**Kick-off memo: automatic unloader for cut paper stacks**

Print finishers still lift cut reams from the guillotine onto pallets by hand. A large ream weighs up to 200 kg, so it is split, carried and squared again. They need a paper stack unloader that takes each ream whole and piles it without an operator lifting anything.

**Work**
- Sheets 400 x 400 to 780 x 1120 mm; reams 40 to 165 mm high, up to 200 kg.
- Piles to 1300 mm from the floor, pallet included.
- One ream every 35 s at the worst pile height.
- Pile edges true within 2 mm; sheets neither marked nor dragged.
- The format changes a few times a shift.

**Fits with**
- Cutter on the operator's left, pallet on the right. The cutter's side table is 910 mm high and its frame takes M8 bolts.
- Euro pallet, 800 x 1200 x 144 mm, set on the floor by pallet truck. No pit.
- 400 V three-phase, 1.2 kW mean draw; air at 6 bar.

**Limits**
- 3.7 m along the line, 1.9 m deep, 2.6 m high with everything at its highest.
- 1000 kg, for the customers' forklifts.

**Surroundings and safety**
- Two shifts a day in paper dust.
- Loads stay up if power or air fails.
- People walk along the front on the cutter's side and must not reach moving parts there.
- The customer fences the pallet area; his contacts must join our stop circuit.

**Business**
- 60 machines a year, at a works cost of no more than €24,000.
- We are a sheet-metal and machining shop. There is no money for moulds or dies of our own, and two fitters build each machine.

The designer's answer:

**What the brief means in loads**

A ream of 780 x 1120 x 165 mm at 200 kg is paper of about 1390 kg/m³. A full pile on its pallet is then 1.12 x 0.78 x 1.156 m x 1390 = 1400 kg. The ream must travel from 910 mm to any height between pallet and pile top, and leave its carrier without rubbing the sheet below.

**Getting the ream onto the pile**

1. **Move the ream, not the pile.** A pallet lift would raise 1400 kg and need a pit or a ramp. Lifting the ream with its table takes about 590 kg and leaves the pallet on the floor. A gantry's second post would stand in the truck's way, so one column stands behind the line.

2. **Draw the table out from under the ream.** Pushing the ream off a fixed edge drags it over the pile. Instead the table drives over the pallet, two plates come down beside the ream, and the table withdraws. The deck is 30 mm thick: a 2 mm stainless skin, 25 mm ribs and a 3 mm pan. Its lip falls to a tip 5 mm thick. The ream overhangs the lip by 5 mm, so the table stops short of the far plate.

3. **Float the ream.** 1962 N over 0.874 m² is 22 mbar in the mean. A side-channel blower feeds 42 ball nozzles through the table's rear tube. Without air, the drive's 440 N would cover a friction coefficient of only 0.22. The plates also square the ream while it floats.

**The three long movements**

4. **Lift: ball screw, 32 x 10.** The moving parts are estimated at 388 kg; with the ream that is 5.77 kN. At 93 mm/s this takes 0.54 kW, or 0.70 kW at the motor through screw (0.9) and worm gear (0.85). A 0.75 kW motor is only 7 % above that. A trapezoidal screw at about 0.35 would need 1.8 kW.
   - The drive gives 2.56 Nm x 5 x 0.85 x 0.9 x 2π / 0.010 m, about 6.1 kN.
   - The screw hangs from its top bearings, so the load pulls it straight.
   - A ball screw runs back. The load puts at most 1.8 Nm on the motor shaft, and the spring brake holds 10 Nm. A bronze safety nut follows the ball nut.
   - Two size 30 rails stand 560 mm apart, with blocks 356 mm apart in height. The largest ream's middle lies 670 mm ahead of the rail seats: 1962 x 670 / 356 = 3.7 kN from the ream alone, shared by two blocks. Over the pallet it also lies 658 mm beside the screw, which adds 1962 x 658 / 356 = 3.6 kN across the rails.

5. **Table: rack and pinion.** A rodless air cylinder stops well only at its ends, but this stroke follows the format, up to 1313 mm. A 0.25 kW worm gearmotor turns a module 2 pinion of 30 teeth: 1.7 Nm x 10 x 0.78 / 0.030 m = 440 N at 440 mm/s.

6. **Far plate: set by hand, closed by air.** A motor axis would add a drive and an inverter for a few changes a shift; the cost aim rules it out. The far arm slides along a 20 mm rod and is clamped by a quarter turn of a lever. A bore 25 cylinder moves the rod 50 mm. Drawing in, it pulls 247 N; at a friction of 0.15 on both sides of the rod the clamp needs about 820 N, or roughly 20 N at the knob.

**Holding the ream against the table's pull**

7. **Infeed arm.** The table pulls with 440 N, 660 N at its peak. A bore 40 cylinder pushes back with 754 N. Its stages of 30 and 100 mm open the plate and also reach the smallest sheets. The pull acts 466 mm below the arm's axis, a torque of 205 Nm, or 308 Nm at the peak. A steel cable tube welded to the sled therefore stiffens the aluminium profile.

8. **Plates.** Both are 10 mm phenolic laminate. Four acetal combs under the infeed plate, each sprung over 5 mm, ride on the deck between the nozzle rows and follow it when it tilts.

**Structure and process at 60 a year**

- **Column:** 5 mm S235, laser-cut and folded to a C, on a 30 mm base with four M16 anchors, since the ream hangs ahead of the base. It also houses the switchgear, which saves a cabinet. The rail seats are bars, ground in one plane after welding and straightening.
- **Carriage:** welded S235. The block seats are milled in one set-up, so they need 1 mm of stock.
- **Beams:** stock slotted profile, 80 x 160 mm, 6063-T6, sawn. Steel tube would need long machined seats; here nut strips in the slots hold the rails.
- **Table:** welded tubes, ribs and skin. The 15 mm back plate has ground block seats.
- **Arms:** 40 x 80 mm profile, sawn, with tapped ends.
- **Covers:** DC01 sheet, laser-cut, most of them folded.
- **Rack and pinion:** C45 rack; hobbed 42CrMo4 pinion with hardened teeth.
- **Plates, combs and shields:** milled from sheet and strip, so no moulds.
- **Bought:** guides, screw, gearmotors, cylinders, blower, valves, energy chains and switchgear.

**Cables, air and stopping**

- Energy chains feed the lift, the table and the far arm. The infeed arm moves only 130 mm, so a flexing conduit serves it.
- Stop buttons on the infeed arm and the guard open two channels, which cut both drives, drop the brakes and dump the air. Pilot check valves hold the plates. The customer's contacts join this circuit. A safety edge under the table's front tube has its own relay.
- A sheet guard covers the cutter's side up to 902 mm, 33 mm clear of the table. Its floor studs alone don't bear a push, so its hand rail is also bolted to the cutter's side table.

**Order of assembly**

1. Weld, machine and paint the column; anchor it to the floor before anything hangs on it; fit the lift rails and foot bearing.
2. Bring in carriage and screw together from the front; add top bearings, gearmotor and hood.
3. Build both beams on the bench and bolt them to the carriage.
4. Run the arms onto their rails from the rail ends, then fit the push rod and its end plate.
5. Fit the table, then its drive. The motor plate's holes have 1.5 mm of play each way to set the tooth mesh.
6. Fit the hold-downs, valves, chains, cables, blower and switchgear.
7. Anchor the guard and pallet stops; test the stop circuit.

For service, the rear door opens the switchgear, and the blower comes out on its own panel.

**Check against the brief**

- **Sheets:** met for size; the plate faces close to 389 mm and open to 1314 mm, and the deck has 805 mm in front of its gauge. Floating the smallest is missed: the middle of a 400 mm ream lies 25 mm beyond the flat deck, over the sloping lip. All nozzles lie behind that middle, so as drawn the ream tips onto the lip. Before release the lip must be well under 400 / 2 - 5 = 195 mm long, so that a line of nozzles fits past the middle. At 105 mm, with the nozzles 140 mm further forward, the middle would lie 90 mm inside the flat deck; the slope would be 13° where it is now 6°, and the smallest ream must then be tried both afloat and over the lip.
- **Reams:** met; the hold-down pads reach from 36 to 171 mm above the deck.
- **Format changes:** one lever frees the far plate; the time for a change is to be tested.
- **200 kg:** not shown; the lift drive has only 7 % in hand on an estimated mass, before rail friction. Above about 420 kg of moving parts it needs a larger motor. Weigh the first machine. Beam twist and deck tilt are to be tested.
- **1300 mm pile:** met; at the upper switch the deck's underside is at 1355 mm.
- **35 s:** to be tested. At full speed the lowest layer takes 15 s of lift, 6 s of table and about 3 s of plates, which leaves 11 s for ramps, valves and pushing the next ream on.
- **2 mm edges, no marks or dragging:** to be tested. The ream slides down about 30 mm onto the pile, and would slide 66 mm onto a bare pallet with the lift at its lower switch. But there the far plate's full stroke would end 8 mm below the pallet's top, and the infeed plate's would put its combs 20 mm below it, so both would land and rub on the boards. The controller must therefore stop the lift at least 25 mm above that switch. The combs then end 5 mm above the boards, and the first layer slides 66 + 25 = 91 mm; try that layer first.
- **Cutter and pallet:** met; the deck stops at 910 mm and the pallet stands on the floor against two angles. The lower end switch must work: at the buffer, 20 mm further down, the table's rear tube would touch the pallet's edge, and with the longest sheets so would the cross tube at the table's cutter end, which hangs 5 mm lower. The foot buffer must therefore grow from 10 to 25 mm, to stop the cross tube 6 mm above the pallet.
- **Supply:** about 1.6 A mean, or 1.1 kVA; to be tested. Air at 6 bar: the infeed cylinder needs 660 N / 1257 mm² = 5.3 bar at its port, and the losses up to there aren't known. If they pass 0.7 bar, the table inverter's peak torque must be cut.
- **Size:** met; 3.36 m long with the rod out, 1.71 m deep, and 2.32 m high with the lift at its top.
- **1000 kg:** likely but not shown; the estimate is 900 kg. Add up the parts list, cables included.
- **Two shifts in dust:** to be tested. Sealed blocks, capped rail holes and filters serve it. The life of screw, guides and gearboxes at this duty has yet to be worked out.
- **Loads held:** brakes and check valves are provided; to be tested.
- **Reach from the front:** missed above the guard. It ends at 902 mm, below the deck, so a person can reach over it; the front still needs a light curtain before release, as a higher screen would bar the hands that push the reams up to the lip. The reset button must move from the infeed arm to the guard, and the measured stopping time must allow a curtain within the 1.9 - 1.71 = 0.19 m of depth left. The model doesn't have the curtain yet, and its reset button is still on the infeed arm.
- **Stop circuit:** not shown; a two-channel relay is there for the customer's contacts, but the model has no wiring. The circuit must be drawn and its performance level calculated.
- **€24,000, 60 a year:** not costed; price the parts list and the two fitters' hours. The hand-set format, stock profiles and the column used as cabinet serve it.
- **Weak spot:** the 32 mm conduit hole lies 50 mm from the infeed arm's root, where the torque is full. Calculate its fatigue strength at 308 Nm before release. Load-test that arm first.

design.py (build123d, millimetres) builds the pieces and their assembly, and ends with product, the parts list, where each made piece names the folder of its shop programs. Part 1 of 6:

FILE: design.py
"""Paper stack unloader, right-hand, for piles of 1300 and sheets to 780 x 1120.

x runs from the cutter to the pallet, y from the operator to the column, z up.
Pieces that repeat are built round their own origin; the others round the datum of their link:
the floor under the column for column, lift and table, the root of the arm for the arms.
"""
import math
from collections import defaultdict, namedtuple
from contextlib import contextmanager
from functools import cache
from itertools import product as grid

from build123d import *


X, Y, Z = Vector(1, 0, 0), Vector(0, 1, 0), Vector(0, 0, 1)
ADD, CUT = Mode.ADD, Mode.SUBTRACT

# ---------------------------------------------------------------- standard sizes
PITCH = {3: 0.5, 4: 0.7, 5: 0.8, 6: 1, 8: 1.25, 10: 1.5, 12: 1.75, 16: 2}
CLEARANCE = {3: 3.4, 4: 4.5, 5: 5.5, 6: 6.6, 8: 9, 10: 11, 12: 13.5, 16: 17.5}
COUNTERBORE, CLINCH_HOLE = {4: 8, 5: 9.5, 6: 11, 8: 14}, {3: 4.2, 4: 5.4, 6: 8.7}
CAP, BUTTON, SUNK, HEX = "Cap screw", "Button screw", "Countersunk screw", "Hexagon bolt"
NORM = {CAP: "ISO4762", BUTTON: "ISO7380", SUNK: "ISO10642", HEX: "ISO4017"}
HEAD = {CAP: {3: 5.5, 4: 7, 5: 8.5, 6: 10, 8: 13}, BUTTON: {3: 5.7, 4: 7.6, 5: 9.5, 6: 10.5, 8: 14}, HEX: {5: 8, 6: 10, 8: 13}}
SLOT_PITCH, SLOT_MOUTH, SLOT_LIP, SLOT_ROOM, SLOT_DEPTH = 40, 8.4, 4.5, 17, 13  # slot 8
NUT_W, NUT_T, NUT_H, PORT_D = 16, 4, 8, 6.8  # a slot nut is NUT_T thick at its edges
NUT_STRIP_W, NUT_STRIP_T, WASHER_T, THICK_WASHER_T, JAM_T = 15, 5, 1.6, 3, 8
RIBBED, SEAT_GRIP = 0.2, 0.02  # oversize of ribbed plastic pegs and plugs; undersize of N7 bearing seats
SKIM, GRIND, PILOT_PLAY, LEAD_IN = 1, 0.5, 0.1, 1  # what mill and grinder take off a seat after welding; play of a housing in its recess; chamfer of a close fit
# Profile rail guides: rail width, height, hole pitch, screw, counterbore depth; block width, height, length, holes across and along, thread and its depth.
Guide = namedtuple("Guide", "w h pitch screw sunk block_w block_h block_l across along thread deep")
SIZE_30 = Guide(28, 26, 80, 8, 12, 60, 45, 97, 40, 40, 8, 12)
SIZE_20 = Guide(20, 17.5, 60, 5, 8.5, 44, 30, 77, 32, 36, 5, 7.5)
SIZE_25 = Guide(23, 24, 60, 6, 0, 48, 36, 57, 35, 0, 6, 9)  # short blocks; the rail is tapped
# Round air cylinders with the noses and rod threads of ISO 6432 up to bore 25: reach is from the shoulder to the tip of the drawn-in rod; ports are measured from the shoulder.
Ram = namedtuple("Ram", "bore stroke tube cap length nose nose_l rod pitch reach ports eye")
PLATE_RAM = Ram(25, 300, 27, 33, 372, 22, 22, 10, 1.25, 156, (12, 360), 32)
FAR_RAM = Ram(25, 50, 27, 32, 120, 22, 22, 10, 1.25, 78, (12, 108), 22)
INFEED_RAM = Ram(40, 130, 42, 48, 300, 38, 35, 12, 1.25, 83, (15, 160, 185, 285), 0)  # stages of 30 and 100; its 754 N stand against the table's pull
PAD_RAM = Ram(12, 135, 14, 20, 170, 16, 17, 6, 1, 45, (7, 162), 0)  # a short type; its pad goes from 171 to 36 over the deck

LIFT_DOWN, LIFT_UP = 720, 495
TABLE_TRAVEL, TABLE_ENDS = 1320, (-10, 1350)  # the longest working stroke, and where the buffers are met
LIP_GAP = 5  # the ream overhangs the lip by this much; the stroke follows the format, so that the lip stops short of the far plate
INFEED_OPEN = 30  # the infeed plate comes down this far behind the pile's edge
COMB_TRAVEL = 5
FORMAT_IN, FORMAT_OUT = 210, 615  # the plates close to 390 and open to 1310

# ---------------------------------------------------------------- column
BASE_X, BASE_FRONT, BASE_REAR, BASE_T, BASE_TONGUE = 440, -42, 422, 30, -62
NOTCH_IN, NOTCH_OUT = 232, 335
ANCHORS = list(grid((-378, 378), (30, 325)))
BASE_CLAMPS, CARRIAGE_CLAMPS, CLAMP_HOLE = list(grid((-200, 200), (120, 370))), [*grid((-200, 200), (950, 1060)), (-232, 1400), (232, 1400)], 8.5  # they hold the plates on the mill
DISC_D, DISC_T, DISC_DISH = 90, 14, 4
COL_X, COL_FRONT, COL_REAR, COL_TOP, COL_T, COL_R, COL_MOUTH = 315, 75 - GRIND, 415, 1855, 5, 6, 270  # the rail seats are ground from bars of 60 x 65
COL_MID = (BASE_T + COL_TOP) / 2
SEAT_Y, SEAT_W, LIFT_RAIL_X = 10, 60, 280
DOWEL_D, DOWEL_L, DOWEL_HOLE, DOWEL_OUT, DOWELS = 6, 16, 5.98, 4, 5  # the master rail lies against a row of dowels
RIB_Z, RIB_REAR, RIB_DROP = (560, 1060, 1580), 205, 45
OPENING_Z = (455, 1610)
DOOR_X, DOOR_Z, DOOR_Y, SEAL_T = 295, (432, 1638), 436, 3
HINGE_D, HINGE_L, HINGE_PIN, HINGE_Z = 16, 48, 8, (617, 1535)
HINGE_X, HINGE_Y = -DOOR_X - HINGE_D / 2, COL_REAR + HINGE_D / 2 + 1
LOCK_AT, SWITCH_AT = (252, 1494), (232, 1165)
DOOR_EARTH_AT, MOTOR_LEAD_AT = (-235, 950), (245, 190)
HATCH_Y, HATCH_Z = (214, 366), (982, 1099)
COVER_X, COVER_Z = 175, (40, 405)
SWITCH_RAIL_Y, SWITCH_RAIL_W, SWITCH_RAIL_T, SWITCH_RAIL_Z, SWITCH_SLOT = 60, 80, 16, (300, 1845), 8
TRACKS = [SWITCH_RAIL_Y + 20 * k - 30 for k in range(4)]
CAM_L, CAM_RISE = 55, 6
LIFT_SENSORS = [(TRACKS[0], 1216), (TRACKS[2], 1216), (TRACKS[1], 1156)]  # top, bottom, cutter height
LIFT_CAMS = [(y, z + dz) for (y, z), dz in zip(LIFT_SENSORS, (LIFT_UP + 7, -LIFT_DOWN - 7, 0))]  # the end cams switch 20 ahead of the buffers
SCREW_Y, SCREW_D, SCREW_LEAD, SCREW_TOP = 12, 32, 10, 1892
FOOT_D, FOOT_H, FOOT_LID, BUFFER_T, RECESS = 105, 83, 6, 10, 3  # both bearing housings stand in a recess
FOOT_Z = BASE_T - RECESS
FOOT_BEARING_Z = FOOT_Z + FOOT_H - FOOT_LID - 14
HEAD_Z, HEAD_T, HEAD_X, HEAD_FRONT = 1715, 20, 100, -54
HOUSING_D, HOUSING_H, HOUSING_FLOOR, GEAR_SPIGOT = 108, 73, 13, 5
HOUSING_Z = HEAD_Z + HEAD_T - RECESS
THRUST_Z, GEAR_Z = HOUSING_Z + HOUSING_FLOOR, HOUSING_Z + HOUSING_H
WORM_OFFSET, WORM_D = 40, 17
SADDLE_TOP, SADDLE_FLOOR, SADDLE_Z = 135, 45, 1760
HOOD_X, HOOD_FRONT, HOOD_Z, LUG_W = (-140, 195), -58, (1628, 1962), 20
SHEET = 2
DUCT_Y, DUCT_W, DUCT_H, DUCT_Z = 310, 100, 50, (150, 1030)
MAINS_AT, DESK_HOLE = (245, 290), (-252, 70)
LOUVRE_X, LOUVRE_Z = (-200, -112), (1672, 1756)
PANEL_X, PANEL_Z, PANEL_T = 232, (500, 1590), 5
PANEL_Y, DIN_Z = RIB_REAR + PANEL_T, (1450, 1230, 720)
INVERTERS = [(-170, 900), (-50, 900)]
# A floor closes the cabinet off from the blower's room below it; the air unit hangs outside, on the left wall.
FLOOR_Z, FLOOR_T, ENTRY_AT, ENTRY_D = 450, 3, (150, 300), 63
SERVICE_X, SERVICE_Z, SERVICE_T, SERVICE_LAP = 235, (50, 420), 6, 22
BLOWER_AT, AIR_UNIT_AT, AIR_INLETS = (-80, 190), (240, 300), [(330, 320), (330, 360)]
# Geared brake motors: height of the worm, neck, motor diameter, and the lengths of frame, brake and encoder.
Motor = namedtuple("Motor", "high neck d frame brake encoder")
LIFT_MOTOR, TABLE_MOTOR = Motor(55, 12, 156, 235, 55, 35), Motor(90, 45, 116, 165, 35, 25)
LIFT_RATIO, TABLE_RATIO = 5, 10

# ---------------------------------------------------------------- lift
CARRIAGE_Y, CARRIAGE_T, CARRIAGE_X, CARRIAGE_Z, CARRIAGE_GAP = SEAT_Y - SIZE_30.block_h + SKIM, 15, 360, (845, 1465), (215, 1100)
HORN_X, HORN_Z = 95, 1185  # it rises into the hood and meets the head buffers
LIFT_SEAT_X = (LIFT_RAIL_X - SIZE_30.block_w / 2 - 2, LIFT_RAIL_X + SIZE_30.block_w / 2 + 2)
UPRIGHT_W, UPRIGHT_T, LEDGE, LEDGE_H, LOCK_WASHER_T, LIFT_BLOCK_Z = 50, 41, 9, 20, 2.5, (918, 1274)
NUT_Z, NUT_FLANGE, NUT_L, SAFETY_L, NUT_BRACKET_T, NUT_SEAT_D = 960, 12, 80, 40, 25, 84
NUT_BRACKET_TOP = NUT_Z - SKIM + NUT_BRACKET_T
BEAM_W, BEAM_H, CAP_T = 80, 160, 4
BEAM_REAR = CARRIAGE_Y - CARRIAGE_T - UPRIGHT_T
BEAM_FRONT, BEAM_Y = BEAM_REAR - BEAM_W, BEAM_REAR - BEAM_W / 2
UPPER_Z, UPPER_X, LOWER_Z, LOWER_X = 1376, (-654, 1654), 1003, (-864, 1277)
UPPER_TOP, LOWER_TOP = UPPER_Z + BEAM_H / 2, LOWER_Z + BEAM_H / 2
SLOTS, RAIL_DZ = (-60, -20, 20, 60), (-60, 60)
TABLE_RAIL, FAR_RAIL, INFEED_RAIL = (205, 2100), (1075, 1120), (30, 360)  # middle, length
BLOCK_Y = BEAM_FRONT - SIZE_20.block_h
RAIL_STOP_D, RAIL_STOP_H, STOP_GAP, PLUG_T = 16, 12.5, 1, 2.5
BUFFER_BAR, BUFFER_W, BUFFER_H, BUFFER_PAD = 80, 30, 18, 30
ROD_Y, ROD_D, ROD_X0, END_T = BEAM_FRONT - 18, 20, 440, 12
END_X = UPPER_X[1] + CAP_T
FAR_RAM_X, INFEED_RAM_X, MOUNT_T, JAM_GAP = 330, -250, 25, 2  # a jam nut leaves a turn of thread, so that the ports can be clocked
INFEED_MOUNT_T, INFEED_MOUNT_Y = 20, 70
INDEX_X, INDEX_PITCH = (690, 1650), 12.5
MODULE, PINION_TEETH, BACKLASH, PINION_X, PINION_Y, PINION_BORE = 2, 30, 0.16, -838, BEAM_Y - 20, 18
RACK_Y, RACK_W, RACK_H, RACK_GAPS = PINION_Y + MODULE * PINION_TEETH / 2, 25, 20, (-4, 222)
VALVE_X, VALVE_TOP, VALVE_TRAY_X0 = (-445, 625), 1538, -350
BANK_X, BANK_BODY, BANK_Y = (175, 385), (193, 367), (BEAM_Y - 28, BEAM_Y + 12)
BOX_X, BOX_REAR, SHELF_T, BOX_POST = (400, 620), 135, 4, 75
BOX_Z = UPPER_TOP + SHELF_T
BOARD_W, BOARD_L, BOARD_T, BOARD_AT, BOARD_RISE = 80, 150, 1.6, (565, 25), 8
BOARD_HOLES = list(grid((-BOARD_W / 2 + 5, BOARD_W / 2 - 5), (-BOARD_L / 2 + 5, 0, BOARD_L / 2 - 5)))
SENSORS = 16
PLUGS = {"controller": (0, 14), "valves": (0, -51), **{k: (16 * (k % 4 - 1.5), 30 + 12 * (k // 4)) for k in range(SENSORS)}}
TRAY_X, TRAY_Z, TRAY_T, TRAY_LIP, TRAY_ARM_T, TRAY_ARMS = (561, 1565), 1115, 3, 49, 5, (640, 900, 1230)
PILE_PLATE_X, PILE_PLATE_Z, PILE_T = (1185, 1265), (780, 960), 5
TABLE_SENSORS, PILE_AIM = (150, 245, 960), 13
GLIDE_Y = (-116, -96)
# Energy chains: lengths of the fixed and the moving strand, bend radius, pitch, links, length of an end bracket, height, width, screw, and its places (from the end, across).
Chain = namedtuple("Chain", "fixed moving radius pitch links end high wide screw holes")
LIFT_CHAIN, LIFT_CHAIN_AT = Chain(300, 445, 177, 65, 19, 32, 60, 130, 6, ((12, 30), (12, 100))), Plane((515, 185, 615), -Z, -X)
TABLE_CHAIN, TABLE_CHAIN_AT = Chain(140, 1000, 150, 56, 27, 48, 42, 95, 5, ((10, 65), (32, 65))), Plane((740, 33, TRAY_Z + 96), X, -Z)
ARM_CHAIN, ARM_CHAIN_AT = Chain(166, 361, 60, 34, 19, 34, 22, 40, 4, ((5, 20), (22, 20))), Plane((1286, -40, 1386), X, -Y)
CHAIN_FOOT = 4

# ---------------------------------------------------------------- table
DECK_Z, DECK_X0, LIP_X, TABLE_X1, DECK_FRONT = 910, -1265, -320, -100, -1075
BACK_T, BACK_Z, SPINE_W, SPINE_T = 15, (860, 1120), 50, 8
BACK_REAR = BLOCK_Y + GRIND
BACK_Y = BACK_REAR - BACK_T
DECK_REAR, PAN_T, RIB_H, SKIN_T = BACK_Y - SPINE_W, 3, 25, 2
PAN_Z = DECK_Z - SKIN_T - RIB_H
LIP_ANGLE = math.degrees(math.atan2(RIB_H, TABLE_X1 - LIP_X))
NOZZLE_PITCH, NOZZLE_ROWS, NOZZLE_D = 140, 132, 14  # the rows lie between the combs
NOZZLES = list(grid([-1210 + NOZZLE_PITCH * i for i in range(7)], [-305 - NOZZLE_ROWS * j for j in range(6)]))
DECK_RIBS = [DECK_X0 + 5, *(NOZZLES[0][0] + NOZZLE_PITCH * (i + 0.5) for i in range(6)), LIP_X - 5]
RIM_T, AIR_HOLE_D, AIR_HOLES = 6, 14, [(x, PAN_Z + 10) for x, y in NOZZLES[::6]]  # one for each chamber
FRONT_W, FRONT_H, FRONT_T, FRONT_X1, EDGE_T = 50, 40, 5, -10, 20
CROSS_W, CROSS_H, STUB_X, STUB_D = 70, 55, -470, 25
TABLE_BLOCK_X = (-780, -697, -160)  # two pairs stand behind the ream's middle
TABLE_SEATS = [(x0 - SIZE_20.block_l / 2 - 10, x1 + SIZE_20.block_l / 2 + 10, LOWER_Z + dz - SIZE_20.block_w / 2 - 2, LOWER_Z + dz + SIZE_20.block_w / 2 + 2)
               for x0, x1 in (TABLE_BLOCK_X[:2], TABLE_BLOCK_X[2:] * 2) for dz in RAIL_DZ]
DOG_X, DOG_Z, DOG_T = (-735, -705), (1003, 1033), 25
MOTOR_SEAT_X, MOTOR_SEAT_REAR, MOTOR_SEAT_H = (-777, -752), -124, 32 - GRIND
CLEAT_X, CLEAT_LEGS, CLEAT_T = (-914, -884), (80, 65), 10
LINER_D = 8  # the end switches' leads cross the lower beam in liners
END_SWITCH_X = (TABLE_X1 + 5, DECK_X0 + TABLE_TRAVEL - 5)  # the back plate uncovers them just short of each end of the longest stroke
STRIP_X, STRIP_L, STRIP_Z = (-1145, -887, -560, -260), 185, 890
GAUGE_T, GAUGE_TOP, END_COVER_X = 5, 1117, (-1295, -1243)
STRAP_X, STRAP_W, STRAP_T = (-1212, -340), 42, 5
PAD_X, PAD_Y, PAD_BOX_X, PAD_BOX_Y, PAD_BOX_Z, PAD_PANEL_T = (-1050, -750, -450), -309, (-1290, -200), (-335, -284), (1135, 1315), 4
MOTOR_PLATE_X, MOTOR_PLATE_T, MOTOR_GUARD_X = (CLEAT_X[0], -720), 10, (-800, -704, -620)
TABLE_GEAR_Z = BACK_Z[1] + MOTOR_PLATE_T
PINION_GUARD_W, PINION_GUARD_T, SHAFT_HOLE_D = 76, 1.5, 45

# ---------------------------------------------------------------- arms, from the middle of the root; the plate is on the side +x (infeed) or -x (far)
SLED_H, SLED_T, INFEED_SLED, FAR_SLED = 170, 20, (-115, 85), (-125, 70)
INFEED_BLOCK_X, FAR_BLOCK_X = (-85, 55), (-95, 45)  # two on each rail take the plate's moments as couples
ARM_Y, INFEED_X, FAR_X = BLOCK_Y - SLED_T, 10, 885
ARM_W, ARM_H, RACEWAY_H, FOOT_W, FOOT_T, TIP_T = 40, 80, 45, 35, 6, 20
INFEED_L, FAR_L = 710, 684
INFEED_GUIDES, FAR_GUIDES = (-616, -196), (-622, -268)
INFEED_RAM_Y, FAR_RAM_Y = sum(INFEED_GUIDES) / 2, sum(FAR_GUIDES) / 2
BRACKET_T, BRACKET_W, BRACKET_Z, PLATE_BLOCK_Z = 22, 80, (-40, 60), (-20, 40)
PLATE_BACK = ARM_W / 2 + BRACKET_T + SIZE_25.block_h
RAM_X, RAM_MOUNT_Z = (ARM_W / 2 + PLATE_BACK) / 2, (10, 30)
RAM_Z, REED_Z, TIE_Z = RAM_MOUNT_Z[1] + JAM_T + JAM_GAP, 334, (148, 255)
INFEED_WALL, FAR_WALL = 3, 2  # of the raceways
PLATE_T, PLATE_Y, PLATE_Z, SHIELD_T, SHIELD_TOP = 10, (-764, -120), (-240, 58), 6, 370  # raised
SHIELD_BOND = 0.5  # the edge channel sits on the shield, with this much elastic MS polymer glue at each flank
PLATE_RAIL_Z, PLATE_RAIL_L, ROD_BLOCK_Z, ROD_BLOCK_T, ROD_BLOCK_D, ROD_GUIDE_Z = 110, 520, -96, 20, 45, -4
COMB_Y, COMB_L, COMB_T, COMB_Z, COMB_PLAY, COMB_PIN, COMB_R = (-561, -416, -270, -165), 68, 6, (-12, 38), 0.2, 5, 2.6
SPRING_D, SPRING_WIRE, SPRING_COILS, SPRING_FREE, SPRING_HOLE, SPRING_SEAT = 6, 0.8, 14, 28, 16, 1
SPRING_L = SPRING_HOLE + COMB_TRAVEL + SPRING_SEAT
HOSE_D, HOSE_BORE, HOSE_SPIGOT, HOSE_Y, FAR_HOSE_SPAN, INFEED_HOSE_SPAN = 40, 29, 32, -50, 204, 140
FAR_HOSE_LEG, INFEED_HOSE_LEG, READER_HOLE = 70, 176, -82
SADDLE_L, SADDLE_H, SADDLE_T, SHAFT_D, LEVER_Y = 60, 60, 25, 12, -756
SADDLE_BORE, BRIDGE_T, TIP_ROOM = 20.1, 3, 14
STOP_PIN_D, STOP_PIN_L, STOP_PIN_HOLE = 5, 24, 4.98
STOP_PIN_Y, STOP_DOWEL = -FAR_L - TIP_T - 6, (-14, -STOP_PIN_D)  # they meet when the lever has opened a quarter turn

# ---------------------------------------------------------------- guard and pallet stops
GUARD_Y, GUARD_TUBE, GUARD_X, GUARD_Z = -1180, 40, (-1600, 60), (65, 902)
POST_X, STUD_X, STATION_AT = (-1150, -130), (-1060, -230), (-1480, 640)
GUARD_FOOT_Y, GUARD_FOOT_T, STUD_D, STUD_L = (-1225, -935), 12, 16, 130
SILL_SLEEVE_D = 22  # a sleeve at each stud keeps the nuts from crushing the sill
CUTTER_BOLTS = (-1560, -1420)  # two M8 through the hand rail into the cutter's side table take a push on the guard
STOP_LEG, STOP_T, SIDE_STOP, REAR_STOP = 70, 6, (20, -150, 925), (115, -257, 1200)  # x, y, length


# ---------------------------------------------------------------- screws: the kind, where the heads bear, and the way they face
# Screws and piston rods in the moving links are set with medium thread-locking compound.
Screws = namedtuple("Screws", "kind d length out at")


def screws(kind, d, length, out, x, y, z):
    """Screws at every combination of the coordinates given."""
    return Screws(kind, d, length, out, [Vector(p) for p in grid(*(v if isinstance(v, (list, tuple)) else [v] for v in (x, y, z)))])


def pair(half, middle=0):
    return middle - half, middle + half


def row(first, last, count):
    return [first + (last - first) * k / (count - 1) for k in range(count)]


def circle(pcd, x=0, y=0, count=4, start=45):
    return [(x + pcd / 2 * math.cos(a), y + pcd / 2 * math.sin(a)) for a in (math.radians(start + 360 * k / count) for k in range(count))]


def rail_holes(guide, length):
    count = int((length - 30) // guide.pitch) + 1
    return [guide.pitch * (k - (count - 1) / 2) for k in range(count)]


def beam_rail_screws(middle, length, z):
    return screws(CAP, 5, 20, -Y, [middle + s for s in rail_holes(SIZE_20, length)], BEAM_FRONT - SIZE_20.h + SIZE_20.sunk, z)


def chain_screws(chain, plane, side, kind, length, grip):
    """Into the end of the fixed (-1) or the moving (+1) strand, through a bracket as thick as grip."""
    strand, y = chain.fixed if side < 0 else chain.moving, side * (chain.radius + chain.high / 2 + CHAIN_FOOT + grip)
    return Screws(kind, chain.screw, length, plane.y_dir * side, [plane.from_local_coords((a - strand, y, z)) for a, z in chain.holes])


def moved(group, place):
    turn = Location((0, 0, 0), place.orientation)
    return group._replace(out=(turn * Pos(group.out)).position, at=[(place * Pos(p)).position for p in group.at])


S_LIFT_RAIL = screws(CAP, 8, 30, -Y, LIFT_RAIL_X, SEAT_Y - SIZE_30.h + SIZE_30.sunk, [COL_MID + s for s in rail_holes(SIZE_30, COL_TOP - BASE_T)])
S_LEFT_RAIL = moved(S_LIFT_RAIL, Pos(-2 * LIFT_RAIL_X, 0, 0))
S_FOOT = Screws(CAP, 6, 80, Z, [Vector(x, y, FOOT_H - 14) for x, y in circle(80, count=3, start=90)])
S_HEAD = Screws(CAP, 8, 100, -Z, [Vector(x, y, HEAD_Z) for x, y in circle(85, 0, SCREW_Y)])
S_SCREW_END = screws(CAP, 8, 20, Z, 0, SCREW_Y, SCREW_TOP + 3)
S_HOOD = [screws(BUTTON, 5, 12, X * s, x, COL_FRONT - LUG_W / 2, (1660, 1820)) for s, x in zip((-1, 1), HOOD_X)]
S_COVER = screws(BUTTON, 5, 8, -Y, pair(COVER_X - 10), COL_FRONT - SHEET, (130, 380))
S_HATCH = screws(HEX, 5, 8, -X, -COL_X - SHEET, (228, 340), HATCH_Z[0] + 14)
S_EARTH = screws(BUTTON, 6, 16, -X, -COL_X, 354, 879)
S_SWITCH = screws(BUTTON, 3, 6, -Y, pair(30, SWITCH_AT[0]), DOOR_Y - SHEET, pair(24, SWITCH_AT[1]))
S_SWITCH_RAIL = screws(CAP, 4, 16, -X, -COL_X - SWITCH_RAIL_T + SWITCH_SLOT, TRACKS[:2], (320, 820, 1825))
S_CAM = screws(SUNK, 3, 20, -X, -CAM_RISE, 0, pair(16))
CAMS = [Pos(-COL_X - SWITCH_RAIL_T, y, z) for y, z in LIFT_CAMS]
S_DUCT = screws(BUTTON, 5, 8, X, COL_X + 2, DUCT_Y, (220, 590, 960))
S_CHAIN_POST = screws(CAP, 5, 10, X, COL_X + 5, 372, (865, 915))
S_PANEL = screws(BUTTON, 5, 10, Y, pair(PANEL_X - 15), PANEL_Y, [z - 30 for z in RIB_Z])
S_DIN = screws(BUTTON, 5, 6, Y, pair(210), PANEL_Y + 1, DIN_Z)
S_INVERTER = Screws(BUTTON, 5, 8, Y, [Vector(x, PANEL_Y + 3, z + dz) for x, z in INVERTERS for dz in pair(90)])
S_AIR_UNIT = screws(BUTTON, 5, 8, -X, -COL_X - 3, AIR_UNIT_AT[0], pair(90, AIR_UNIT_AT[1]))
S_SERVICE = screws(BUTTON, 6, 12, Y, pair(SERVICE_X - 10), COL_REAR + SERVICE_T, row(SERVICE_Z[0] + 60, SERVICE_Z[1] - 10, 3))
S_BLOWER = screws(CAP, 6, 12, -Y, pair(110, BLOWER_AT[0]), COL_REAR - 6, pair(60, BLOWER_AT[1]))
S_LIFT_BLOCK = screws(CAP, 8, 25, -Y, [x for c in pair(LIFT_RAIL_X) for x in pair(SIZE_30.across / 2, c)], CARRIAGE_Y - CARRIAGE_T, [z for c in LIFT_BLOCK_Z for z in pair(SIZE_30.along / 2, c)])
S_NUT = Screws(CAP, 8, 30, -Z, [Vector(x, y, NUT_Z - NUT_FLANGE) for x, y in circle(65, 0, SCREW_Y) + circle(65, 0, SCREW_Y, 2, 0)])
S_UPPER, S_LOWER = (screws(CAP, 8, 55, Y, [x for half in columns for x in pair(half)], BEAM_REAR + UPRIGHT_T + LOCK_WASHER_T, [z + s for s in SLOTS])
                    for z, columns in ((UPPER_Z, [338]), (LOWER_Z, [327, 349])))
S_RACK = screws(SUNK, 5, 30, Z, row(-830, 535, 8), BEAM_Y + 20, LOWER_TOP + RACK_H)
S_GLIDE = screws(SUNK, 4, 20, Z, row(-780, 490, 6), sum(GLIDE_Y) / 2, TRAY_Z)
S_BUFFER = screws(CAP, 8, 20, Z, (24, 46, 68), 0, BUFFER_H - 9)
S_END_SWITCH = screws(BUTTON, 5, 20, -Y, [x - 18 for x in END_SWITCH_X], BEAM_FRONT - 10, LOWER_Z - 20)
S_END = screws(HEX, 8, 35, X, END_X + END_T + WASHER_T, pair(20, BEAM_Y), pair(20, UPPER_Z))
S_INDEX = screws(BUTTON, 5, 12, -Y, row(INDEX_X[0] + 10, INDEX_X[1] - 10, 6), BEAM_FRONT - 1.5, UPPER_Z - 20)
S_FORMAT = screws(CAP, 8, 12, -Y, (FAR_X - FORMAT_IN - (SADDLE_L + HEAD[CAP][8]) / 2, FAR_X + FORMAT_OUT + (SADDLE_L + HEAD[CAP][8]) / 2), BEAM_FRONT, UPPER_Z + 20)
S_MOUNT = screws(CAP, 6, 40, -Y, MOUNT_T / 2, -30, pair(20))
S_INFEED_MOUNT = screws(CAP, 8, 70, -Y, INFEED_RAM_X + INFEED_MOUNT_T / 2, BEAM_FRONT - INFEED_MOUNT_Y + 12, [UPPER_Z + dz for dz in RAIL_DZ])
S_VALVE_TRAY = screws(BUTTON, 5, 12, Z, (-330, 600), BEAM_Y - 20, UPPER_TOP + SHEET)
S_BANK = screws(CAP, 5, 20, Z, (BANK_X[0] + 8, BANK_X[1] - 8), BEAM_Y - 20, UPPER_TOP + 10)
S_VALVE_COVER = screws(BUTTON, 4, 6, Y, (-335, 375), BEAM_REAR, 1470)
S_VALVE_TOP = screws(BUTTON, 5, 8, Z, -60, BEAM_Y + 20, VALVE_TOP)
S_VALVE_POST = moved(S_VALVE_TOP, Pos(0, 0, UPPER_TOP + SHEET - VALVE_TOP))
S_SHELF = screws(BUTTON, 6, 16, Y, (BOX_X[0] + 25, BOX_X[1] - 25), BEAM_REAR + SHELF_T, UPPER_Z + 60)
S_BOX = screws(BUTTON, 4, 8, Z, sum(BOX_X) / 2, (-65, 115), BOX_Z + BOX_POST + SHEET)
S_BOARD = Screws(BUTTON, 3, 6, Z, [Vector(BOARD_AT[0] + x, BOARD_AT[1] + y, UPPER_TOP + SHELF_T + BOARD_RISE + BOARD_T) for x, y in BOARD_HOLES])
S_TRAY_ARM = screws(BUTTON, 6, 16, Y, 0, BEAM_REAR + TRAY_ARM_T, (LOWER_Z + 20, LOWER_Z + 60))
S_TROUGH = screws(BUTTON, 5, 12, Y, (1160, 1540), BEAM_REAR + SHEET, UPPER_Z - 20)
S_CHAIN_CLEAT = screws(CAP, 6, 16, Y, (374, 530), BEAM_REAR + 4, LOWER_Z - 60)
S_PILE_PLATE = screws(BUTTON, 6, 16, Y, (PILE_PLATE_X[0] + 15, PILE_PLATE_X[1] - 15), BEAM_REAR + PILE_T, LOWER_Z - 60)
S_PILE_SENSOR = screws(BUTTON, 4, 12, -Y, PILE_PLATE_X[0] + 15, BEAM_REAR, (793, 857))
S_TABLE_SENSOR = screws(CAP, 5, 16, -Z, TABLE_SENSORS, BEAM_Y + 20, LOWER_Z - BEAM_H / 2 - 5)
S_SENSOR_PLATE = screws(HEX, 6, 16, -X, -CARRIAGE_X - 3, CARRIAGE_Y - CARRIAGE_T / 2, (1160, 1220))
S_SIDE_DUCT = screws(BUTTON, 4, 10, -X, -CARRIAGE_X - 2, BEAM_REAR + 14, (965, 1190, 1415))
S_LIFT_CHAIN = [chain_screws(LIFT_CHAIN, LIFT_CHAIN_AT, s, CAP, 12, t) for s, t in ((-1, 5), (1, 4))]
S_TABLE_CHAIN = [chain_screws(TABLE_CHAIN, TABLE_CHAIN_AT, s, BUTTON, 10, t) for s, t in ((-1, TRAY_T), (1, 3))]
S_ARM_CHAIN = [chain_screws(ARM_CHAIN, ARM_CHAIN_AT, s, BUTTON, 8, t) for s, t in ((-1, SHEET), (1, BRIDGE_T))]
S_TABLE_BLOCK = screws(CAP, 5, 20, -Y, [x for c in TABLE_BLOCK_X for x in pair(SIZE_20.along / 2, c)], BACK_Y, [z for c in RAIL_DZ for z in pair(SIZE_20.across / 2, LOWER_Z + c)])
S_STRIP = Screws(BUTTON, 8, 30, Y, [Vector(x, 5, 7 * (k % 2) * 2 - 7) for k, x in enumerate(row(-75, 65, 5))])
S_SPINE = Screws(BUTTON, 8, 30, Y, [p + (x, BACK_REAR, STRIP_Z) for x in STRIP_X for p in S_STRIP.at])
S_EDGE = screws(SUNK, 5, 25, Z, row(DECK_X0 + 40, TABLE_X1 - 40, 7), DECK_FRONT - FRONT_W / 2, DECK_Z)
S_GAUGE = screws(SUNK, 5, 12, -Y, (-1140, -640, -200), DECK_REAR - GAUGE_T, (945, 1075))
S_END_COVER = screws(BUTTON, 5, 12, Y, END_COVER_X[1] - 10, BACK_REAR + SHEET, (930, 1078))
S_CLEAT = screws(BUTTON, 6, 20, Y, sum(CLEAT_X) / 2, BACK_REAR + CLEAT_T, (1082, 1098))
S_STRAP = [screws(BUTTON, 6, 16, Y, 0, BACK_REAR + STRAP_T, (994, 1075)), screws(BUTTON, 6, 16, Y, 0, PAD_BOX_Y[1] + STRAP_T, (1160, 1288))]
S_STRAPS = [[moved(group, Pos(x, 0, 0)) for x in STRAP_X] for group in S_STRAP]
S_PAD_COVER = screws(BUTTON, 4, 8, -Y, (-1160, -260), PAD_BOX_Y[0], 1225)
S_MOTOR_GUARD = screws(BUTTON, 4, 6, Y, (MOTOR_GUARD_X[1] + 15, MOTOR_GUARD_X[2] - 15), PAD_BOX_Y[1] + SHEET, 1302)
S_MOTOR_PLATE = [screws(HEX, 6, 20, Z, x, y, TABLE_GEAR_Z + THICK_WASHER_T) for x, y in ((-903, -146), (-765, -131))]  # in the cleat and in the seat, beside the motor
S_TABLE_GEAR = Screws(SUNK, 6, 20, -Z, [Vector(x, y, BACK_Z[1]) for x, y in circle(92, PINION_X, PINION_Y)])
S_PINION_GUARD = screws(BUTTON, 4, 8, -Z, pair(29, PINION_X), PINION_Y, BACK_Z[1] - PINION_GUARD_T)
S_FINGER_STOP = screws(BUTTON, 3, 5, -X, PINION_X - PINION_GUARD_W / 2 - PINION_GUARD_T, BEAM_FRONT - 8, (LOWER_TOP + 11, LOWER_TOP + 22))
S_CHAIN_ANGLE = screws(BUTTON, 5, 12, Z, (-265, -215), BACK_Y + BACK_T / 2, BACK_Z[1] + 3)
S_INFEED_SLED, S_FAR_SLED = (screws(CAP, 5, 20, -Y, [x for c in blocks for x in pair(SIZE_20.along / 2, c)], 6, [z for c in RAIL_DZ for z in pair(SIZE_20.across / 2, c)]) for blocks in (INFEED_BLOCK_X, FAR_BLOCK_X))
S_ROOT = screws(CAP, 8, 40, Y, 0, SLED_T, pair(20))
S_SADDLE = screws(CAP, 5, 25, -Y, pair(20), 6, pair(20))
S_FOOT_SLED = screws(CAP, 6, 20, -Y, ARM_W / 2 + 22, -FOOT_T, pair(20))
S_FOOT_ARM = screws(CAP, 6, 16, X, ARM_W / 2 + FOOT_T, -22, pair(20))
S_BRACKET = screws(CAP, 6, 20, X, ARM_W / 2 + BRACKET_T - 12, pair(32), pair(20))
S_PLATE_BLOCK = screws(CAP, 6, 20, -X, ARM_W / 2 + 10, pair(SIZE_25.across / 2), PLATE_BLOCK_Z)
S_RAM_MOUNT = screws(CAP, 6, 50, X, ARM_W / 2 + 40, pair(26), 20)
S_BRIDGE = screws(BUTTON, 5, 12, Z, (-15, 45), SLED_T / 2, SLED_H / 2 + BRIDGE_T)
S_READER = screws(CAP, 4, 40, X, FAR_SLED[1] + 30, SLED_T / 2, (-31, -20))
S_STATION = screws(BUTTON, 4, 8, Y, STATION_AT[0], GUARD_Y + GUARD_TUBE / 2 + SHEET, pair(130, STATION_AT[1]))
S_COMB = screws(CAP, 4, 5, -X, 0, pair(20), 12)  # the threads of the shoulder screws
S_BUTTON_BOX = screws(CAP, 4, 20, -Y, 0, -TIP_T - 9, (-52, 76))
S_TIP = screws(CAP, 8, 30, -Y, 0, -10, pair(20))
S_TIP_COVER = screws(BUTTON, 4, 10, X, ARM_W / 2 + SHEET, -TIP_T / 2, (-33, 62))
S_INFEED_RACEWAY = screws(BUTTON, 6, 14, Z, 0, [y + dy for y in INFEED_GUIDES for dy in (-60, 0, 60)], ARM_H / 2 + INFEED_WALL)
S_FAR_RACEWAY = screws(BUTTON, 5, 12, Z, 0, (-110, 50 - FAR_L), ARM_H / 2 + FAR_WALL)


def plate_screws(side, guides, ram_y):
    """A raised plate's screws into the rails, the seats of the sleeve nuts for the rod's block, and the screws through the shield."""
    holes, face = [PLATE_RAIL_Z + s for s in rail_holes(SIZE_25, PLATE_RAIL_L)[::2]], side * (PLATE_BACK + PLATE_T)
    return (screws(SUNK, 6, 20, X * side, face, guides, holes[:2]), screws(SUNK, 6, 25, X * side, face, pair(21, ram_y), ROD_BLOCK_Z),
            screws(BUTTON, 6, 16, X * side, side * (PLATE_BACK + SHIELD_T + WASHER_T), guides, holes[2:]))


S_INFEED_PLATE, S_FAR_PLATE = plate_screws(1, INFEED_GUIDES, INFEED_RAM_Y), plate_screws(-1, FAR_GUIDES, FAR_RAM_Y)
S_ROD_GUIDE = moved(S_INFEED_PLATE[1], Pos(0, 0, ROD_GUIDE_Z - ROD_BLOCK_Z))
S_ROD_BLOCK = screws(CAP, 5, 45, -X, PLATE_BACK - ROD_BLOCK_D + 6, pair(21), 0)
SPACER_T, SECOND_T, SPACER_AT = 25, 10, (-534, -129)
S_SPACER = screws(SUNK, 5, 45, X, PLATE_BACK + PLATE_T, pair(10, SPACER_AT[0]), SPACER_AT[1])
S_APRON = screws(BUTTON, 5, 16, -X, -ARM_W / 2 - 4, (-685, -520), -20)


# ---------------------------------------------------------------- features
ACROSS = {"x": lambda v: Plane.YZ.offset(v), "y": lambda v: Plane.XZ.offset(-v), "z": lambda v: Plane.XY.offset(v)}
WAY = {"x": X, "y": Y, "z": Z}


def outline(*corners):
    """A face through corners (u, v) or (u, v, radius)."""
    points, ends, edges = [Vector(c[0], c[1]) for c in corners], [], []
    for k, (p, corner) in enumerate(zip(points, corners)):
        a, b, r = (points[k - 1] - p).normalized(), (points[(k + 1) % len(points)] - p).normalized(), corner[2] if len(corner) > 2 else 0
        half = math.radians(a.get_angle(b)) / 2
        ends.append((p + a * r / math.tan(half), p + (a + b).normalized() * r * (1 / math.sin(half) - 1), p + b * r / math.tan(half)) if r else (p, None, p))
    for before, (start, middle, end) in zip([ends[-1], *ends], ends):
        if (start - before[2]).length > 1e-6:
            edges.append(Edge.make_line(before[2], start))
        if middle is not None:
            edges.append(Edge.make_three_point_arc(start, middle, end))
    return Face(Wire(edges))


def rect(u0, u1, v0, v1, r=0):
    return outline((u0, v0, r), (u1, v0, r), (u1, v1, r), (u0, v1, r))


def disc(d, u=0, v=0):
    return Face(Wire.make_circle(d / 2, Plane((u, v, 0))))


def hexagon(flats):
    return outline(*circle(flats / math.cos(math.radians(30)), count=6, start=0))


def bent(t, r, *line):
    """The section of a sheet of thickness t with inside radius r: line is one face, and the metal lies on its left."""
    points = [Vector(p) for p in line]
    ways = [(b - a).normalized() for a, b in zip(points, points[1:])]
    near, far = [], []
    for p, a, b in zip(points, [ways[0], *ways], [*ways, ways[-1]]):
        turn, q = a.cross(b).Z, p + Z.cross(a + b) * t / (1 + a.dot(b))
        near.append((p.X, p.Y, 0 if abs(turn) < 1e-9 else r + t * (turn > 0)))
        far.append((q.X, q.Y, 0 if abs(turn) < 1e-9 else r + t * (turn < 0)))
    return outline(*near, *far[::-1])


def prism(axis, start, end, *faces, mode=ADD):
    """Extrudes faces along an axis. Their coordinates are (y, z), (x, z) or (x, y)."""
    extrude([ACROSS[axis](start) * face for face in faces], amount=abs(end - start), dir=WAY[axis] * math.copysign(1, end - start), mode=mode)


def block(x0, x1, y0, y1, z0, z1, r=0, mode=ADD):
    prism("z", z0, z1, rect(x0, x1, y0, y1, r), mode=mode)


def turned(*profile, at=Plane.XY, mode=ADD):
    """Revolves a profile of (radius, height) about the z axis of each plane given."""
    with BuildPart() as body:
        revolve(Plane.XZ * outline(*profile), Axis.Z)
    add([plane * body.part.solid() for plane in (at if isinstance(at, list) else [at])], mode=mode)


def ring(outer, inner, z0, z1, at=Plane.XY, mode=ADD):
    turned((inner / 2, z0), (outer / 2, z0), (outer / 2, z1), (inner / 2, z1), at=at, mode=mode)


def seats(group):
    return [Plane(p, z_dir=group.out) for p in group.at]


def clear(*groups, sunk=0):
    """Clearance holes for screws, countersunk for those that need it, and counterbored as deep as sunk."""
    for g in groups:
        r, head = CLEARANCE[g.d] / 2, round(2.24 * g.d + 0.1, 1) / 2
        mouth = [(r, r - head), (head, 0), (0, 0)] if g.kind == SUNK else [(r, 0), (COUNTERBORE[g.d] / 2, 0), (COUNTERBORE[g.d] / 2, sunk), (0, sunk)] if sunk else [(r, 0), (0, 0)]
        turned((0, -g.length), (r, -g.length), *mouth, at=seats(g), mode=CUT)


def blind(d, depth, pitch):
    """The profile of a blind tapped hole: thread, run-out and the drill's point."""
    core, end = round(d - pitch + 0.01, 1) / 2, depth + 1.5 * pitch + 0.2
    return (0, 0), (d / 2, 0), (d / 2, -depth), (core, -depth), (core, -end), (0, -end - 0.6 * core)


def pointed(d, depth):
    """The profile of a blind hole that ends in the drill's point."""
    return (0, 0), (d / 2, 0), (d / 2, -depth), (0, -depth - 0.3 * d)


def tapped(*groups, past=0):
    """Tapped holes for screws: blind, or through a wall that ends within past of the tip."""
    for g in groups:
        if past:
            ring(g.d, 0, -g.length - past, 0, at=seats(g), mode=CUT)
        else:
            turned(*blind(g.d, g.length + 1.5 * PITCH[g.d] + 0.1, PITCH[g.d]), at=seats(g), mode=CUT)


def tray(box, base, flanges, t=SHEET):
    """A sheet folded to the outside of box: its base and its flanges are named by their faces, such as "+z". The corners stay open."""
    k, up = "xyz".index(base[1]), 1 if base[0] == "+" else -1
    top, rim = box[k][up > 0], box[k][up < 0]

    def span(i, inset):
        return [box[i][e] + (1 - 2 * e) * inset * ("-+"[e] + "xyz"[i] in flanges) for e in (0, 1)]

    def slab(sizes):
        block(*(v for i in range(3) for v in sorted(sizes[i])))

    slab({i: (top, top - up * t) if i == k else span(i, 2 * t) for i in range(3)})
    for name in flanges:
        i, out = "xyz".index(name[1]), 1 if name[0] == "+" else -1
        j, face = 3 - i - k, box[i][out > 0]
        corner = [(face - 2 * out * t, top), (face, top, 2 * t), (face, top - 2 * up * t), (face - out * t, top - 2 * up * t), (face - out * t, top - up * t, t), (face - 2 * out * t, top - up * t)]
        prism("xyz"[j], *span(j, 2 * t), outline(*(c if i < k else (c[1], c[0], *c[2:]) for c in corner)))
        slab({i: (face, face - out * t), k: (top - 2 * up * t, rim), j: span(j, t + 0.3)})


def tube(u0, u1, v0, v1, wall, r):
    return (rect(u0, u1, v0, v1, r) - rect(u0 + wall, u1 - wall, v0 + wall, v1 - wall, max(r - wall, 0))).face()


# ---------------------------------------------------------------- the list of pieces
S235, DC01, C45, STAINLESS = "mild steel S235", "steel DC01", "steel C45", "stainless steel 304"
PROFILE, ALUMINIUM, ALU_SHEET, LAMINATE, ACETAL = "aluminium 6063-T6", "aluminium 6061-T6", "aluminium 5052-H32", "phenolic laminate", "acetal (POM)"
CREAM, GREY, LIGHT_GREY, DARK_GREY, BLACK = "#d6d3c2 paint", "#8e8e90 paint", "#b9b9bd paint", "#58585a paint", "#1e1e1e paint"
BLACK_PLASTIC, FACING = "#1c1c1e plastic", "#c6c39f plastic"
pieces = {}


def listed(entry):
    def enter(make):
        make = cache(make)
        make.piece = make.__name__[5:].replace("_", " ").capitalize()
        pieces[make.piece] = {"folder": make.__name__[5:], **entry} if "bought" not in entry else entry
        return make
    return enter


def made(material, finish, **more):
    return listed({"material": material, "finish": finish, **more})


def bought(name, finish, grams, material="steel", **more):
    return listed({"bought": name, "finish": finish, "material": material, "grams": grams, **more})


def thread(d, start, end, pitch=None, male=False):
    return {"male": male, "d": d, "pitch": pitch or PITCH[d], "from": list(start), "to": list(end)}


def threads_for(group, grip, depth):
    return [thread(group.d, p - group.out * grip, p - group.out * (grip + depth)) for p in group.at]


# ---------------------------------------------------------------- standard parts
@cache
def make_screw(kind, d, length):
    r, tip = d / 2, min(0.12 * d, 0.6)
    with BuildPart() as p:
        shank = [(0, -length), (r - tip, -length), (r, tip - length)]
        if kind == SUNK:
            turned(*shank, (r, -0.62 * d), (1.12 * d, 0), (0, 0))
            prism("z", -0.4 * d, 0, hexagon(0.62 * d), mode=CUT)
        elif kind == HEX:
            turned(*shank, (r, 0), (0, 0))
            prism("z", 0, 0.66 * d, hexagon(HEAD[kind][d]))
        else:
            head, high = HEAD[kind][d] / 2, d if kind == CAP else 0.55 * d
            crown = [(head, 0.9 * d), (head - 0.1 * d, high)] if kind == CAP else [(head, 0.08 * d), (0.8 * head, 0.35 * d), (0.45 * head, high)]
            turned(*shank, (r, 0), (head, 0), *crown, (0, high))
            prism("z", 0.45 * high, high, hexagon(0.78 * d if kind == CAP else 0.6 * d), mode=CUT)
    return p.part


def nut(d, flats, high):
    with BuildPart() as p:
        prism("z", 0, high, hexagon(flats))
        prism("z", 0, high, disc(d), mode=CUT)
    return p.part


def sleeve(outer, inner, high):
    with BuildPart() as p:
        ring(outer, inner, 0, high)
    return p.part


def slot_nut(d):
    with BuildPart() as p:
        half = [(NUT_W / 2, 0), (NUT_W / 2, -NUT_T), (4.6, -NUT_H)]
        prism("x", -8.5, 8.5, outline(*half, *((-u, v) for u, v in half[::-1])))
        prism("z", -NUT_H, 0, disc(d), mode=CUT)
    return p.part


def post(d, flats, length, stud):
    """A hexagon spacer with a stud below z = 0 and a tapped hole at the top."""
    with BuildPart() as p:
        prism("z", 0, length, hexagon(flats))
        prism("z", -stud, 0, disc(d))
        prism("z", length - min(10, length - 1), length, disc(d), mode=CUT)
    return p.part


def post_threads(d, length, stud):
    return [thread(d, (0, 0, 0), (0, 0, -stud), male=True), thread(d, (0, 0, length), (0, 0, length - min(10, length - 1)))]


@bought("slot nut 8 M5 with spring ball", "zinc steel", 13, threads=[thread(5, (0, 0, 0), (0, 0, -NUT_H))])
def make_slot_nut_m5():
    return slot_nut(5)


@bought("slot nut 8 M6 with spring ball", "zinc steel", 13, threads=[thread(6, (0, 0, 0), (0, 0, -NUT_H))])
def make_slot_nut_m6():
    return slot_nut(6)


@bought("slot nut 8 M8 with spring ball", "zinc steel", 12, threads=[thread(8, (0, 0, 0), (0, 0, -NUT_H))])
def make_slot_nut_m8():
    return slot_nut(8)


@bought("wedge-lock washer pair 8.7 x 13.5 x 2.5", "zinc steel", 1.6)
def make_lock_washer():
    return sleeve(13.5, 8.7, LOCK_WASHER_T)


@listed({"bought": "ISO7089 M8"})
def make_washer():
    return sleeve(16, 8.4, WASHER_T)


@bought("large washer ISO 7093, 6.4 x 18 x 1.6", "zinc steel", 2.8)
def make_large_washer():
    return sleeve(18, 6.4, WASHER_T)


@bought("thick washer DIN 7349, 6.4 x 17 x 3", "zinc steel", 4.6)
def make_thick_washer():
    return sleeve(17, 6.4, THICK_WASHER_T)


@bought(f"shoulder screw ISO 7379, {COMB_PIN} x {COMB_T}, M4", "blackened steel", 3, threads=[thread(4, (0, 0, 0), (0, 0, -S_COMB.length), male=True)])
def make_shoulder_screw():
    with BuildPart() as p:
        turned((0, -S_COMB.length), (2, -S_COMB.length), (2, 0), (COMB_PIN / 2, 0), (COMB_PIN / 2, COMB_T), (4.5, COMB_T), (4.5, COMB_T + 4), (0, COMB_T + 4))
        prism("z", COMB_T + 2, COMB_T + 4, hexagon(2.5), mode=CUT)
    return p.part


def clinch_nut(d, body, high, shank, deep):
    with BuildPart() as p:
        turned((d / 2, -deep), (shank / 2, -deep), (shank / 2, 0), (body / 2, 0), (body / 2, high), (d / 2, high))
    return p.part


@listed({"bought": "CLINCH M3"})
def make_clinch_nut_m3():
    return clinch_nut(3, 6.3, 1.5, CLINCH_HOLE[3], 0.9)


@listed({"bought": "CLINCH M4"})
def make_clinch_nut_m4():
    return clinch_nut(4, 7.9, 2, CLINCH_HOLE[4], 0.9)


@listed({"bought": "CLINCH M6"})
def make_clinch_nut_m6():
    return clinch_nut(6, 11, 4, CLINCH_HOLE[6], 0.9)


@bought("countersunk sleeve nut M5 x 9.5", "zinc steel", 3, threads=[thread(5, (0, 0, -9.5), (0, 0, -2.5))])
def make_sleeve_nut():
    with BuildPart() as p:
        turned((2.5, -9.5), (3.25, -9.5), (3.25, -3.5), (6.75, 0), (0, 0), (0, -2.5), (2.5, -2.5))
        prism("z", -1.8, 0, hexagon(4), mode=CUT)
    return p.part


@bought("hexagon spacer M5 x 50, male and female", "zinc steel", 21, threads=post_threads(5, SPINE_W, 8))
def make_gauge_spacer():
    return post(5, 8, SPINE_W, 8)


VALVE_POST = VALVE_TOP - UPPER_TOP - 2 * SHEET


@bought(f"hexagon spacer M5 x {VALVE_POST}, male and female", "zinc steel", 33, threads=post_threads(5, VALVE_POST, 12))
def make_valve_spacer():
    return post(5, 8, VALVE_POST, 12)

@bought("hexagon spacer M4 x 45, male and female", "zinc steel", 14, threads=post_threads(4, 45, PAD_PANEL_T))
def make_cover_spacer():
    return post(4, 7, 45, PAD_PANEL_T)


@bought("hexagon spacer M4 x 75, male and female", "zinc steel", 24, threads=post_threads(4, BOX_POST, SHELF_T))
def make_box_spacer():
    return post(4, 7, BOX_POST, SHELF_T)


@bought("hexagon spacer M3 x 8, male and female", "brass", 2, "brass", threads=post_threads(3, BOARD_RISE, SHELF_T))
def make_board_spacer():
    return post(3, 5.5, BOARD_RISE, SHELF_T)


@listed({"bought": f"ISO4032 M{STUD_D}"})
def make_stud_nut():
    return nut(STUD_D, 24, 14.8)


@listed({"bought": "ISO4035 M10x1.25"})
def make_rod_nut():
    return nut(10, 16, 5)


@listed({"bought": "ISO4035 M12x1.25"})
def make_infeed_rod_nut():
    return nut(12, 18, 6)


@listed({"bought": "ISO4035 M6"})
def make_pad_nut():
    return nut(6, 10, 3.2)


@bought("cylinder nose nut M16 x 1.5", "zinc steel", 14, threads=[thread(16, (0, 0, 0), (0, 0, 8), 1.5)])
def make_nose_nut():
    return nut(16, 22, 8)


@bought("cylinder nose nut M22 x 1.5", "zinc steel", 16, threads=[thread(22, (0, 0, 0), (0, 0, JAM_T), 1.5)])
def make_jam_nut():
    return nut(22, 27, JAM_T)


@bought("cylinder nose nut M38 x 1.5", "zinc steel", 55, threads=[thread(38, (0, 0, 0), (0, 0, 10), 1.5)])
def make_infeed_nose_nut():
    return nut(38, 46, 10)


@listed({"bought": f"ROD M{STUD_D}x{STUD_L}"})
def make_levelling_stud():
    with BuildPart() as p:
        prism("z", -STUD_L, 0, disc(STUD_D))
    return p.part


@listed({"bought": "ISO4032 M16"})
def make_column_nut():
    return nut(16, 24, 14.8)


@listed({"bought": "ISO4032 M10"})
def make_anchor_nut():
    return nut(10, 16, 8.4)


def floor_anchor(d, high):
    with BuildPart() as p:
        ring(d, 0, 0, high)  # ends at the floor: the length that is set in the concrete is left off
    return p.part


@bought("floor anchor M16", "zinc steel", 92, threads=[thread(16, (0, 0, BASE_T), (0, 0, 58), male=True)])
def make_column_anchor():
    return floor_anchor(16, 58)


@bought("floor anchor M10", "zinc steel", 13, threads=[thread(10, (0, 0, 2), (0, 0, 23), male=True)])
def make_floor_anchor():
    return floor_anchor(10, 23)


def barbed(hole, wall):
    """The outside of a plastic spigot that snaps through a wall under z = 0, from its tip up."""
    r = hole / 2
    return (r - 0.5, -wall - 3), (r + 0.35, -wall - 0.6), (r + 0.35, -wall - 0.1), (r, -wall - 0.1), (r, 0)


def edge_bush(hole, wall=2):
    r = hole / 2
    with BuildPart() as p:
        turned((r - 1.4, -wall - 3), *barbed(hole, wall), (r + 1.6, 0), (r + 1.6, 1.5, 1), (r - 1.4, 1.5, 1))
    return p.part


@bought("split nylon snap bush for a hole of 9", BLACK_PLASTIC, 0.2, "PA6")
def make_small_bush():
    return edge_bush(9)


@bought("split nylon snap bush for a hole of 20", BLACK_PLASTIC, 0.7, "PA6")
def make_large_bush():
    return edge_bush(20)


@bought("split nylon snap bush for a hole of 20 in a wall of 3", BLACK_PLASTIC, 0.8, "PA6")
def make_deep_bush():
    return edge_bush(20, INFEED_WALL)


@bought("nylon snap bush for a hole of 14 in a wall of 5", BLACK_PLASTIC, 0.6, "PA6")
def make_wall_bush():
    return edge_bush(14, COL_T)


def entry_plate(hole, wall, *leads):
    """A round plate whose membranes close round each lead (diameter, x, y)."""
    with BuildPart() as p:
        turned((0, -wall - 3), *barbed(hole, wall), (hole / 2 + 3, 0), (hole / 2 + 3, 3, 1), (0, 3))
        prism("z", -wall - 3, 3, *(disc(d + 0.2, x, y) for d, x, y in leads), mode=CUT)
    return p.part


MOTOR_LEADS = [(9, 0, -8), (6, 0, 8)]
FLOOR_LEADS = dict(zip(("stop", "control", "dump", "blower", "desk", "motor", "encoder", "edge"), ((d, x, y) for d, (x, y) in zip((5, 8, 5, 8, 6, 9, 6, 5), circle(40, count=8)))))


@bought("snap-in cable entry plate for a hole of 40, two membranes, IP65", BLACK_PLASTIC, 9, "PA6")
def make_motor_lead_bush():
    return entry_plate(40, 3, *MOTOR_LEADS)


@bought(f"snap-in cable entry plate for a hole of {ENTRY_D}, eight membranes, IP65", BLACK_PLASTIC, 22, "PA6")
def make_entry_plate():
    return entry_plate(ENTRY_D, FLOOR_T, *FLOOR_LEADS.values())


def key(length):
    with BuildPart() as p:
        prism("x", 0, 6, rect(-3, 3, 0, length, 3))
    return p.part


@bought("parallel key DIN 6885 A 6 x 6 x 56", "steel", 15)
def make_screw_key():
    return key(56)


@bought("parallel key DIN 6885 A 6 x 6 x 28", "steel", 7)
def make_pinion_key():
    return key(28)


# Guides lie along z on a seat at y = 0, and stand out toward -y.
def rail_section(g, play=0.0):
    w, h, groove = g.w / 2 + play, g.h + play, 0.12 * g.w
    side = [(w, 0), (w, -0.3 * g.h), (w - groove, -0.42 * g.h), (w - groove, -0.6 * g.h), (w, -0.74 * g.h), (w, 1 - h), (w - 1, -h)]
    return outline(*side, *((-u, v) for u, v in side[::-1]))


def rail(g, length):
    holes = rail_holes(g, length)
    with BuildPart() as p:
        prism("z", -length / 2, length / 2, rail_section(g))
        if g.sunk:
            clear(screws(CAP, g.screw, g.h, -Y, 0, g.sunk - g.h, holes), sunk=g.sunk)
        else:
            prism("y", -g.h, 0, *(disc(g.screw, 0, s) for s in holes), mode=CUT)
    return p.part


def block_screws(g):
    return screws(CAP, g.thread, g.deep, -Y, pair(g.across / 2), -g.block_h, sorted(set(pair(g.along / 2))))


def block_threads(g):
    return threads_for(block_screws(g), 0, g.deep)


def guide_block(g):
    w, seal, holes = g.block_w / 2, 0.13 * g.block_l, block_screws(g)
    with BuildPart() as p:
        block(-w, w, -g.block_h, -0.22 * g.h, seal - g.block_l / 2, g.block_l / 2 - seal)
        block(1 - w, w - 1, 1 - g.block_h, -0.22 * g.h, -g.block_l / 2, g.block_l / 2)  # ball returns and end seals
        prism("z", -g.block_l, g.block_l, rail_section(g, 0.04), mode=CUT)
        ring(g.thread, 0, -holes.length, 0, at=seats(holes), mode=CUT)
    return p.part


LIFT_GUIDE, TABLE_GUIDE, FAR_GUIDE, INFEED_GUIDE, PLATE_GUIDE = (f"profile rail ball slide size {size}, rail {length} long" for size, length in (
    (30, COL_TOP - BASE_T), (20, TABLE_RAIL[1]), (20, FAR_RAIL[1]), (20, INFEED_RAIL[1]), (25, PLATE_RAIL_L)))


@bought(LIFT_GUIDE, "#55524e steel", 8150)
def make_lift_rail():
    return rail(SIZE_30, COL_TOP - BASE_T)


@bought(LIFT_GUIDE, "blackened steel", 880, threads=block_threads(SIZE_30))
def make_lift_block():
    return guide_block(SIZE_30)


@bought(TABLE_GUIDE, "steel", 4640)
def make_table_rail():
    return rail(SIZE_20, TABLE_RAIL[1])


@bought(TABLE_GUIDE, "steel", 300, threads=block_threads(SIZE_20))
def make_table_block():
    return guide_block(SIZE_20)


@bought(FAR_GUIDE, "steel", 2480)
def make_far_rail():
    return rail(SIZE_20, FAR_RAIL[1])


@bought(FAR_GUIDE, "steel", 300, threads=block_threads(SIZE_20))
def make_far_block():
    return guide_block(SIZE_20)


@bought(INFEED_GUIDE, "steel", 800)
def make_infeed_rail():
    return rail(SIZE_20, INFEED_RAIL[1])


@bought(INFEED_GUIDE, "steel", 300, threads=block_threads(SIZE_20))
def make_infeed_block():
    return guide_block(SIZE_20)


@bought(PLATE_GUIDE, "#7a766c steel", 1690, threads=threads_for(screws(CAP, SIZE_25.screw, SIZE_25.h, Y, 0, 0, rail_holes(SIZE_25, PLATE_RAIL_L)), 0, SIZE_25.h))
def make_plate_rail():
    return rail(SIZE_25, PLATE_RAIL_L)


@bought(PLATE_GUIDE, "steel", 330, threads=block_threads(SIZE_25))
def make_plate_block():
    return guide_block(SIZE_25)


def hole_cap(g):
    with BuildPart() as p:
        r = (COUNTERBORE[g.screw] + RIBBED) / 2
        turned((0, -PLUG_T), (r - 0.4, -PLUG_T), (r, 0.6 - PLUG_T), (r, 0), (0, 0))
    return p.part
